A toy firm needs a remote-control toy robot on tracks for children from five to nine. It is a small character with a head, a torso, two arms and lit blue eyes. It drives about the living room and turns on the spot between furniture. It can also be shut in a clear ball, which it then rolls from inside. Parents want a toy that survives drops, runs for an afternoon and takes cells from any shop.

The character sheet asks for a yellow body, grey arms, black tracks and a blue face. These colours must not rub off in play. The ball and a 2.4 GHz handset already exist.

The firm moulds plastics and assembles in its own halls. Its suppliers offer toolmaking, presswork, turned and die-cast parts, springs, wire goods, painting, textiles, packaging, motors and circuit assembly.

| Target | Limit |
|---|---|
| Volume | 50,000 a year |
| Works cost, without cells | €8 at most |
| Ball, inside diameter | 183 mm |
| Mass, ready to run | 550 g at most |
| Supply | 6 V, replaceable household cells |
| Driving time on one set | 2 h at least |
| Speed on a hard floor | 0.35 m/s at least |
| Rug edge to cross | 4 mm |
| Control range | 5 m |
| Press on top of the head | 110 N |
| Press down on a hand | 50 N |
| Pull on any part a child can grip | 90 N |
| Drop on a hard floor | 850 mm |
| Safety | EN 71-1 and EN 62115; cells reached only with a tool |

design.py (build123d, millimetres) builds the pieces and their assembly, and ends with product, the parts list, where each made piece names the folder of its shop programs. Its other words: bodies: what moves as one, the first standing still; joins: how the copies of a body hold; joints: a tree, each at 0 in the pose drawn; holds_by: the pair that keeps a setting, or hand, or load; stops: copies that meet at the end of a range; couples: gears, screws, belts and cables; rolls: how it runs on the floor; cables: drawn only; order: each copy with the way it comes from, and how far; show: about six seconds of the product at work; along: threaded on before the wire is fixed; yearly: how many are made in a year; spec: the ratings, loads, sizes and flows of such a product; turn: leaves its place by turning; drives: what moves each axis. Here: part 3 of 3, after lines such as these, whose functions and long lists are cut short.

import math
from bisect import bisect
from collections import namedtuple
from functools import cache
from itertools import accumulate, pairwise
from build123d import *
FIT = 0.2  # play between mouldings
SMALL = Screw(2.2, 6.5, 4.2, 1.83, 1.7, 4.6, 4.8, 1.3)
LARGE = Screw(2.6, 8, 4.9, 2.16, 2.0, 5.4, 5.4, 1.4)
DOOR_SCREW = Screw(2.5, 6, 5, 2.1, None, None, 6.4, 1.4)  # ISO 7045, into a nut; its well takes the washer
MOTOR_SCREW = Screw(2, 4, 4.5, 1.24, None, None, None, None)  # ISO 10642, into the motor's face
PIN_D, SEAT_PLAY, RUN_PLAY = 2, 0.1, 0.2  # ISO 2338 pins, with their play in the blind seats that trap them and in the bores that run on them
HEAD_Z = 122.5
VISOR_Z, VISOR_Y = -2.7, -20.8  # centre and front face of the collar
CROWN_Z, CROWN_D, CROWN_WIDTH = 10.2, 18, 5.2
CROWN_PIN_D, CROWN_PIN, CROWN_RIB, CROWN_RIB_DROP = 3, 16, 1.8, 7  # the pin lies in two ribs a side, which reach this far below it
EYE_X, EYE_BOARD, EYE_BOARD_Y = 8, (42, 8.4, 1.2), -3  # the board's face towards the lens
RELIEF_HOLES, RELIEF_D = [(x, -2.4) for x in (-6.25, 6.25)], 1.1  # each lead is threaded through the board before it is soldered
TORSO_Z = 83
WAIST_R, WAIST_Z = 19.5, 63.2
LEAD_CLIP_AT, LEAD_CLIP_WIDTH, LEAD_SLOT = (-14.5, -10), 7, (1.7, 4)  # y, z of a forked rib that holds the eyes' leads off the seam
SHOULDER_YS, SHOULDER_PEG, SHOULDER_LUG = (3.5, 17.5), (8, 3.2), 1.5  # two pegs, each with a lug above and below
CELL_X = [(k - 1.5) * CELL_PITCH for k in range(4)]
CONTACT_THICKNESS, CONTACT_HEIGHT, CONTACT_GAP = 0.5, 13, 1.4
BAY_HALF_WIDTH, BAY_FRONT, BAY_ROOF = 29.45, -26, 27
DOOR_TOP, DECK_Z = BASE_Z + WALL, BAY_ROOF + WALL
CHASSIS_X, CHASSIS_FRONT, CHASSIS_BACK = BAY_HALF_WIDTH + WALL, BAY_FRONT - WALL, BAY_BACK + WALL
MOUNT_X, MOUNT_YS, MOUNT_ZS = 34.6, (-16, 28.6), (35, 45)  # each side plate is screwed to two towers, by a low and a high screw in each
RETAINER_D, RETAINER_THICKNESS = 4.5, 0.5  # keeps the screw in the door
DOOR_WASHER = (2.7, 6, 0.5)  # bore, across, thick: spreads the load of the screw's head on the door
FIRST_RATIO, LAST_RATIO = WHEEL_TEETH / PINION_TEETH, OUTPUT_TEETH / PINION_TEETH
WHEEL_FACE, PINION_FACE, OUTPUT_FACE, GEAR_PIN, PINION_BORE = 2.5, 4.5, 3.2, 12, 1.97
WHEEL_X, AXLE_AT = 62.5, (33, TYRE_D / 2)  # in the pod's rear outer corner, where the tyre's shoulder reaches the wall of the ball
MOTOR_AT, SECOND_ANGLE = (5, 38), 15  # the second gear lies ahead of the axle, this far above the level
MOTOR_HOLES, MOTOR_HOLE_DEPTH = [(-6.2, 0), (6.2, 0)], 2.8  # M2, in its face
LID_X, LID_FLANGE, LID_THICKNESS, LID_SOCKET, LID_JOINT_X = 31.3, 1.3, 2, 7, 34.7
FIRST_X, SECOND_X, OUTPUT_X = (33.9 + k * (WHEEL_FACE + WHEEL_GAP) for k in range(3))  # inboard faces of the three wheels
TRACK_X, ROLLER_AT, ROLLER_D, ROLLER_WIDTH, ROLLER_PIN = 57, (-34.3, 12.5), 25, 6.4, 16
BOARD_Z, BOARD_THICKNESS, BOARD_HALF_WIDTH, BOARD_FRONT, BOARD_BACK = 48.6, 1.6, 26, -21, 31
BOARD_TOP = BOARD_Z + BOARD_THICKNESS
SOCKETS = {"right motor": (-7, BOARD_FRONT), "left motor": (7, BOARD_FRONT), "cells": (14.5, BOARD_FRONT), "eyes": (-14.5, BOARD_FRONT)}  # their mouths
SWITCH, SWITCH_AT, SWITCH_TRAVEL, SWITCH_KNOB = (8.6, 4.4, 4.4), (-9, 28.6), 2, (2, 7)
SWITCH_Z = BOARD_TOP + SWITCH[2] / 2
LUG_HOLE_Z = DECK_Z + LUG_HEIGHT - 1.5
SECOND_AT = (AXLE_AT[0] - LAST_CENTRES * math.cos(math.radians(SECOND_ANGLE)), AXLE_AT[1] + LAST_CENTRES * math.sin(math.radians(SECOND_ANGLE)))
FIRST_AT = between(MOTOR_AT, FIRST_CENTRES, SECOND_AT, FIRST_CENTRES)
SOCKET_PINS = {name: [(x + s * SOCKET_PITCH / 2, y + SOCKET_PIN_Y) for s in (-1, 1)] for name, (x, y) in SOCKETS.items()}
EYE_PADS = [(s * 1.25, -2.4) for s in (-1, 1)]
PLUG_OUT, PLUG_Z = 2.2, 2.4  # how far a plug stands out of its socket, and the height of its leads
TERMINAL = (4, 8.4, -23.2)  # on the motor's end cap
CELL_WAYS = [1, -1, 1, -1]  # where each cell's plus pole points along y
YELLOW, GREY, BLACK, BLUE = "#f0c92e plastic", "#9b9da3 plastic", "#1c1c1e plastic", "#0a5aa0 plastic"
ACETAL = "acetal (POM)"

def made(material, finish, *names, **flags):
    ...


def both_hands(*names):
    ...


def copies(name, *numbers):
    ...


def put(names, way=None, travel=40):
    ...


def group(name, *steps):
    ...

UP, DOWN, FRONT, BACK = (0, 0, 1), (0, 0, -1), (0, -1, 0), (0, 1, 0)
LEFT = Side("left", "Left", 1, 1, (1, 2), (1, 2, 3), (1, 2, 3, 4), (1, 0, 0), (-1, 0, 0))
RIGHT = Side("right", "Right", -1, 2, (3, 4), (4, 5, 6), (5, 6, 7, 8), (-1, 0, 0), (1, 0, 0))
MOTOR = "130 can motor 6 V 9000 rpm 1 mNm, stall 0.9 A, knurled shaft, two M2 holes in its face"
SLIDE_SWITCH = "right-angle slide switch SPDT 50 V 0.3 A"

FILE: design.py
RATIO = FIRST_RATIO * FIRST_RATIO * LAST_RATIO
MOTOR_RPM, MOTOR_RUNNING, MOTOR_STALL, GEAR_EFFICIENCY = 9000, 0.001, 0.004, 0.73  # N m


def hinge(name, side, x, at):
    return {"name": name, "type": "hinge", "on": "robot", "moves": name, "at": [side * x, *at], "axis": [1, 0, 0]}


def drive_bodies(s):
    first, second = copies("Compound gear", *s.pair)
    return {f"{s.name} wheel": [f"{n}-{s.k}" for n in ("Axle", "Output gear", "Hub", "Tyre")], f"{s.name} second gear": [second], f"{s.name} first gear": [first],
            f"{s.name} motor": [f"Armature-{s.k}", f"Pinion-{s.k}"], f"{s.name} roller": [f"Roller-{s.k}"]}


def drive_joints(s):
    axes = (("wheel", WHEEL_X, AXLE_AT), ("second gear", SECOND_X, SECOND_AT), ("first gear", FIRST_X, FIRST_AT), ("motor", LID_X, MOTOR_AT), ("roller", TRACK_X, ROLLER_AT))
    return [hinge(f"{s.name} {name}", s.sign, x, at) for name, x, at in axes]


def drive_couples(s):
    first, second = copies("Compound gear", *s.pair)
    stages = (("second gear", "wheel", LAST_RATIO, second, f"Output gear-{s.k}"), ("first gear", "second gear", FIRST_RATIO, first, second), ("motor", "first gear", FIRST_RATIO, f"Pinion-{s.k}", first))
    return [{"follows": f"{s.name} {a}", "drive": f"{s.name} {b}", "ratio": -ratio, "between": [p, q]} for a, b, ratio, p, q in stages]


def side_joins(s):
    return [[f"Pinion-{s.k}", f"Armature-{s.k}", "press"], [f"Output gear-{s.k}", f"Axle-{s.k}", "press"], [f"Hub-{s.k}", f"Axle-{s.k}", "press"],
            [f"Tyre-{s.k}", f"Hub-{s.k}", "press"],  # stretched over the hub's bead
            [f"Motor capacitor-{s.k}", f"Motor-{s.k}", "solder"],
            [f"Eye LED-{s.k}", "Eye board-1", "solder"], [f"{s.hand} lamp-1", "Base front-1", "glue"]]


def drive_steps(s):
    first, second = copies("Compound gear", *s.pair)
    return [group(f"{s.name} axle", put(f"Axle-{s.k}"), put(f"Output gear-{s.k}", s.inward)),
            group(f"{s.name} motor", put(f"{s.hand} gear lid-1"), put([f"Motor-{s.k}", f"Armature-{s.k}"], s.inward), put(copies("Motor screw", *s.pair), s.out),
                  put(f"Pinion-{s.k}", s.out), put(f"Motor capacitor-{s.k}", UP)),
            group(f"{s.name} drive", put(f"{s.hand} side plate-1"), put(copies("Gear pin", *s.pair), s.inward), put(f"@{s.name} axle", s.inward), put(second, s.inward),
                  put(first, s.inward), put(f"@{s.name} motor", s.inward), put(copies("Lid screw", *s.pair), s.inward)),
            put(f"@{s.name} drive", s.out, 50), put(copies("Plate screw", *s.four), s.out)]


def pod_steps(s):
    return [put(f"{s.hand} pod back-1", s.out), put(copies("Pod back screw", *s.three), s.out),
            group(f"{s.name} wheel", put(f"Hub-{s.k}"), put(f"Tyre-{s.k}", s.out)), put(f"@{s.name} wheel", s.out),
            put(f"Roller pin-{s.k}", s.out), put(f"Roller-{s.k}", s.out), put(f"{s.hand} pod-1", s.out), put(copies("Pod screw", *s.pair), s.out)]


def arm_steps(s):
    return group(f"{s.name} arm", put(f"{s.hand} arm outer-1"), put(f"Hand-{s.k}", s.inward), put(f"{s.hand} arm inner-1", s.inward), put(copies("Arm screw", *s.pair), s.inward))


SPRUNG_CONTACTS = ["End contact-1", "Link contact-2", "Link contact-1", "Link contact-3"]  # the plate under each spring


def lead(d, colour, *points):
    return {"d": d, "finish": f"{colour} rubber", "through": [["robot", list(at), list(way)] for at, way in points]}


def into_plug(socket, pin):
    """The last bend of a lead, up and into the back of its plug."""
    x, y, z = SOCKET_PINS[socket][pin][0], SOCKETS[socket][1] - PLUG_OUT, BOARD_TOP + PLUG_Z
    return [((x, y - 3.8, z - 3.8), UP), ((x, y, z), BACK)]


def motor_leads(s):
    x, y, z, socket = LID_X + TERMINAL[2], MOTOR_AT[0], MOTOR_AT[1] + TERMINAL[1], f"{s.name} motor"
    inner, outer = (0, 1) if s.sign > 0 else (1, 0)
    under = lambda pin: ((SOCKET_PINS[socket][pin][0], BOARD_FRONT - PLUG_OUT, BOARD_TOP + PLUG_Z - 7.6), FRONT)
    return [lead(MOTOR_LEAD, "red", ((s.sign * x, y - TERMINAL[0] - 0.15, z), FRONT), under(inner), *into_plug(socket, inner)),
            lead(MOTOR_LEAD, "black", ((s.sign * (x + 1), y + TERMINAL[0], z), s.out), ((s.sign * (x + 4.8), y, z), FRONT), under(outer), *into_plug(socket, outer))]


def eye_lead(pin, colour):
    """From its pad back through the relief hole, down the front half of the neck, through the torso's clip and the waist, and forward over the board's edge."""
    pad_x, (x, z), plug_x = EYE_PADS[pin][0], RELIEF_HOLES[pin], SOCKET_PINS["eyes"][1 - pin][0]
    z, plug_y, plug_z, side = HEAD_Z + VISOR_Z + z, SOCKETS["eyes"][1] - PLUG_OUT, BOARD_TOP + PLUG_Z, math.copysign(1, x)
    in_clip, turn = (side * EYE_LEAD / 2, LEAD_CLIP_AT[0] - LEAD_SLOT[1] + 1, TORSO_Z + LEAD_CLIP_AT[1]), 3.2 - side * EYE_LEAD
    return lead(EYE_LEAD, colour, ((pad_x, EYE_BOARD_Y, z), FRONT), (((pad_x + x) / 2, EYE_BOARD_Y - abs(x - pad_x) / 2, z), (side, 0, 0)),
                ((x, EYE_BOARD_Y, z), BACK), ((x, EYE_BOARD_Y + EYE_BOARD[2], z), BACK), ((x, 1, z - 3), DOWN), ((x / 2, -4, TORSO_Z + 20), DOWN),
                (in_clip, DOWN), ((side - 6, -7 - side / 2, WAIST_Z - 2), DOWN), ((-13, -7 - side / 2, plug_z + 2.5), RIGHT.out), ((plug_x - 2 * turn, -14, plug_z + 2), FRONT),
                ((plug_x - 2 * turn, plug_y, plug_z + 1), FRONT), ((plug_x - turn, plug_y - turn, plug_z), LEFT.out), ((plug_x, plug_y, plug_z), BACK))


def cell_leads():
    """From the lugs of the end contacts; the minus lead crosses over in the channel ahead of the front bulkhead."""
    y, channel = BAY_FRONT + CONTACT_THICKNESS, MOUNT_YS[0] - 1.6
    return [lead(MOTOR_LEAD, "red", ((CELL_X[3], y, LUG_HOLE_Z), (0, 1, 2)), *into_plug("cells", 1)),
            lead(MOTOR_LEAD, "black", ((CELL_X[0], y, LUG_HOLE_Z), BACK), ((-13, channel, LUG_HOLE_Z), LEFT.out), ((4, channel, LUG_HOLE_Z), LEFT.out), *into_plug("cells", 0))]


MOTOR_LEAD, EYE_LEAD = 1.1, 0.8  # 26 and 30 AWG

product = {
    "name": "Remote-control toy robot",
    "yearly": 50000,
    "pieces": {
        **made("ABS", YELLOW, "Base front", "Base back", "Torso front", "Torso back", "Head front", "Head back", "Door"),
        **made("ABS", GREY, *both_hands("arm outer", "arm inner", "side plate", "gear lid")),
        **made("ABS", BLACK, *both_hands("pod", "pod back"), "Belly cap", "Switch cap"),
        **made("ABS", "#55565a plastic", "Chassis"),
        **made("ABS", BLUE, "Visor rim", "Badge", *both_hands("lamp")),
        **made("PC", "#2f8fe8 clear plastic", "Visor lens"),
        **made("ABS", "#1f74e0 plastic", "Eye reflector"),
        **made("PC", "#3a3329 plastic", "Hand"),  # smoky and half clear
        **made(ACETAL, "#242021 plastic", "Roller", "Crown roller", "Hub"),
        **made(ACETAL, "white plastic", "Pinion", "Compound gear", "Output gear"),
        **made("TPE", "black rubber", "Tyre"),
        **made("cold-heading steel C10C", "nickel", "Axle"),
        **made("mild steel S235", "zinc steel", "Ballast"),
        **made("steel DC01", "nickel", "Link contact", "End contact", set=True),  # rigid plates; the coil springs press
        **made("spring steel", "nickel", "Cell spring"),
        **made("FR4", "green plastic", "Main board"),
        **made("FR4", "blue plastic", "Eye board"),
        "Motor": {"bought": MOTOR, "finish": "zinc steel", "material": "steel", "grams": 12,
                  "threads": [{"male": False, "d": MOTOR_SCREW.d, "pitch": 0.4, "from": [*at, 0], "to": [*at, -MOTOR_HOLE_DEPTH]} for at in MOTOR_HOLES]},
        "Armature": {"bought": MOTOR, "finish": "steel", "material": "steel", "grams": 5},
        "Motor capacitor": {"bought": "ceramic disc capacitor 100 nF 50 V", "finish": "orange plastic", "grams": 0.1},
        "Eye LED": {"bought": "blue LED lamp 5 mm 3 V 20 mA", "finish": "clear", "grams": 0.3},
        "Switch": {"bought": SLIDE_SWITCH, "finish": "steel", "grams": 0.5},
        "Switch knob": {"bought": SLIDE_SWITCH, "finish": "black plastic", "grams": 0.1},
        "Socket": {"bought": "JST S2B-PH-K socket 2 A", "finish": "black plastic", "grams": 0.2},
        "Plug": {"bought": "JST PHR-2 plug 2 A", "finish": "black plastic", "grams": 0.1},
        "Cell": {"bought": "CELL AA"},
        **{name: {"bought": f"ISO2338 {d}x{length}"} for name, d, length in (("Crown pin", CROWN_PIN_D, CROWN_PIN), ("Gear pin", PIN_D, GEAR_PIN), ("Roller pin", PIN_D, ROLLER_PIN))},
        **{f"{name} screw": {"bought": f"TAPPING {SMALL.d}x{SMALL.length}"} for name in ("Cap", "Board", "Lid", "Arm", "Head")},
        **{f"{name} screw": {"bought": f"TAPPING {LARGE.d}x{LARGE.length}", "finish": "blackened steel"} for name in ("Torso", "Front", "Back", "Plate", "Pod back", "Pod")},
        "Motor screw": {"bought": f"ISO10642 M{MOTOR_SCREW.d}x{MOTOR_SCREW.length}"},
        "Door screw": {"bought": f"ISO7045 M{DOOR_SCREW.d}x{DOOR_SCREW.length}"},
        "Door screw retainer": {"bought": f"push-on retaining washer for M{DOOR_SCREW.d}, {RETAINER_D} x {RETAINER_THICKNESS}", "finish": "white plastic", "material": "PA6", "grams": 0.01},
        "Door washer": {"bought": f"plain steel washer for M{DOOR_SCREW.d}, {DOOR_WASHER[1]} x {DOOR_WASHER[2]}", "finish": "zinc steel", "material": "steel", "grams": 0.09},
        "Door nut": {"bought": f"ISO4032 M{DOOR_SCREW.d}"},
    },
    "bodies": {"robot": ["Chassis-1"], **drive_bodies(LEFT), **drive_bodies(RIGHT), "crown roller": ["Crown roller-1"], "switch": ["Switch knob-1", "Switch cap-1"]},
    "joins": [
        *side_joins(LEFT), *side_joins(RIGHT),
        ["Visor rim-1", "Head front-1", "glue"], ["Badge-1", "Torso front-1", "glue"], ["Switch cap-1", "Switch knob-1", "press"],
        *[[f"Cell spring-{k}", contact, "solder"] for k, contact in enumerate(SPRUNG_CONTACTS, 1)],
        *[[part, "Main board-1", "solder"] for part in ["Switch-1", *copies("Socket", 1, 2, 3, 4)]],
        *[[f"Plug-{k}", f"Socket-{k}", "press"] for k in (1, 2, 3, 4)],  # held by the plug's friction lock
    ],
    "joints": [
        *drive_joints(LEFT), *drive_joints(RIGHT), hinge("crown roller", 1, 0, (0, HEAD_Z + CROWN_Z)),
        {"name": "switch", "type": "slide", "on": "robot", "moves": "switch", "at": [*SWITCH_AT, SWITCH_Z], "axis": [1, 0, 0], "range": [-SWITCH_TRAVEL, 0],
         "holds_by": ["Switch-1", "Switch knob-1"]},
    ],
    "stops": [{"joint": "switch", "at": at, "between": ["Switch knob-1", "Switch-1"]} for at in (-SWITCH_TRAVEL, 0)],
    "couples": drive_couples(LEFT) + drive_couples(RIGHT),
    "drives": [{"joint": f"{s.name} wheel", "by": [f"Motor-{s.k}", f"Armature-{s.k}"], "rated": round(MOTOR_RUNNING * RATIO * GEAR_EFFICIENCY, 3),
                "peak": round(MOTOR_STALL * RATIO * GEAR_EFFICIENCY, 3), "speed": round(6 * MOTOR_RPM / RATIO), "brake": False} for s in (LEFT, RIGHT)],
    # In the set's ball, 183 inside, it stands on the outer shoulders of the tyres and glides on the front cheeks. The rear cheeks are 1.5 clear of the wall,
    #   and the crown roller is 1 clear
    "rolls": {"along": list(FRONT), "wheels": [[f"{s.name} {joint}", f"{piece}-{s.k}"] for s in (LEFT, RIGHT) for joint, piece in (("wheel", "Tyre"), ("roller", "Roller"))]},
    # Rails: 6 V, 2 A at most, from four AA cells in series by the end contacts, Plug-3, a MOSFET against reversed cells, a MOSFET whose gate the slide switch pulls down,
    #   and a resettable fuse that holds 0.75 A and trips at 1.5 A;
    #   3.3 V, 30 mA, from the main board's regulator, for controller and 2.4 GHz receiver (printed aerial).
    # Motors: 0.25 A running and 0.9 A stalled, each on one bridge of a TB6612FNG (1.2 A, 3.2 A at the peak), by Plug-1 (right) and Plug-2 (left).
    #   Each has a resettable fuse of its own that holds 0.3 A and trips at 0.6 A: a locked wheel draws 0.67 A through cells, bridge and fuses, and opens it.
    # Eyes: 2 x 12 mA from the 6 V rail, switched by a transistor, by Plug-4 through waist and neck to the eye board.
    # Stop: the slide switch cuts every rail; no sensors, brakes or encoders.
    # The controller is to stop the motors when the signal is lost; its firmware and the handset are left out
    # A dab of hot melt relieves each lead at motor, contact and the torso's clip; it isn't drawn
    "cables": [
        *motor_leads(LEFT), *motor_leads(RIGHT), eye_lead(0, "blue"), eye_lead(1, "white"), *cell_leads(),
    ],
    # Each plug hangs on its leads. Those of motors and eyes are soldered on in their groups; those of the cells to the upright lugs, once the contacts are in
    "order": [
        put("Chassis-1"), put("Door nut-1", UP),
        *[step for k, (contact, way) in enumerate(zip(SPRUNG_CONTACTS, CELL_WAYS), 1)
          for step in (group(f"contact {k}", put(contact), put(f"Cell spring-{k}", (0, way, 0))), put(f"@contact {k}", DOWN))],
        put("End contact-2", DOWN),
        *drive_steps(LEFT), *drive_steps(RIGHT),
        group("main board", put("Main board-1"), put(copies("Socket", 1, 2, 3, 4), UP), put(["Switch-1", "Switch knob-1"], UP), put("Switch cap-1", BACK)),
        put("@main board", UP), put(copies("Board screw", 1, 2), UP), put(copies("Plug", 1, 2, 3), FRONT),
        *pod_steps(LEFT), *pod_steps(RIGHT),
        put("Base back-1", BACK, 60), put(copies("Back screw", 1, 2, 3), BACK),
        arm_steps(LEFT), arm_steps(RIGHT),
        group("face", put("Head front-1"), put("Eye reflector-1", FRONT), put("Visor lens-1", FRONT), put("Visor rim-1", FRONT)),
        group("eyes", put("Eye board-1"), put(copies("Eye LED", 1, 2), FRONT)),
        group("crown", put("Crown roller-1"), put("Crown pin-1", LEFT.out)),
        group("upper body", put("Torso front-1"), put("Badge-1", FRONT),
              *[{"put": [f"@{s.name} arm"], "path": [[0, SHOULDER_PEG[0] / 2 + FIT, 0], [s.sign * 30, 0, 0]]} for s in (LEFT, RIGHT)],
              put("@face", FRONT), put("@eyes", BACK), put("@crown", BACK),  # both fronts lie open, face down, and the eyes' leads are laid into neck, clip and waist
              put("Torso back-1", BACK, 50), put(copies("Torso screw", 1, 2, 3, 4), BACK, 50), put("Head back-1", BACK), put(copies("Head screw", 1, 2), BACK)),
        put("@upper body", FRONT, 80), put("Plug-4", FRONT),  # the waist's groove and key hold the upper body upright while its plug goes in at the open front
        group("front", put("Base front-1"), put(["Left lamp-1", "Right lamp-1"], FRONT)),
        put("@front", FRONT, 60), put(copies("Front screw", 1, 2, 3), FRONT),
        put(copies("Cell", 1, 2, 3, 4), DOWN),  # each is tipped in against its spring
        put("Door screw retainer-1", DOWN),  # the screw is driven through it, and then keeps it
        group("door", put("Belly cap-1"), put("Ballast-1", UP), put("Door-1", UP), put(copies("Cap screw", 1, 2), DOWN)),
        {"put": ["@door"], "turn": {"at": [0, CHASSIS_BACK, DOOR_TOP], "axis": [1, 0, 0], "angle": 10}, "path": [[0, -3.2, -0.55], [0, 0, -30]]},
        put("Door washer-1", DOWN), put("Door screw-1", DOWN),
    ],
    "show": [
        {"light": True, "seconds": 0.6},
        {"move": {"roll": 260}, "light": True, "seconds": 1.6},
        {"move": {"roll": -160}, "light": True, "seconds": 2},
        {"move": {"roll": 0}, "light": True, "seconds": 1.2},
        {"move": {"switch": -SWITCH_TRAVEL}, "seconds": 0.6},
    ],
    "spec": {"size": [140, 90, 140], "grams": 450, "volts": 6,
             "loads": [{"on": "Hand-1", "newtons": 50, "way": list(DOWN)},  # a child's pull and push
                       *[{"on": on, "newtons": 110, "way": list(DOWN)} for on in ("Head front-1", "Crown roller-1")]]},
}
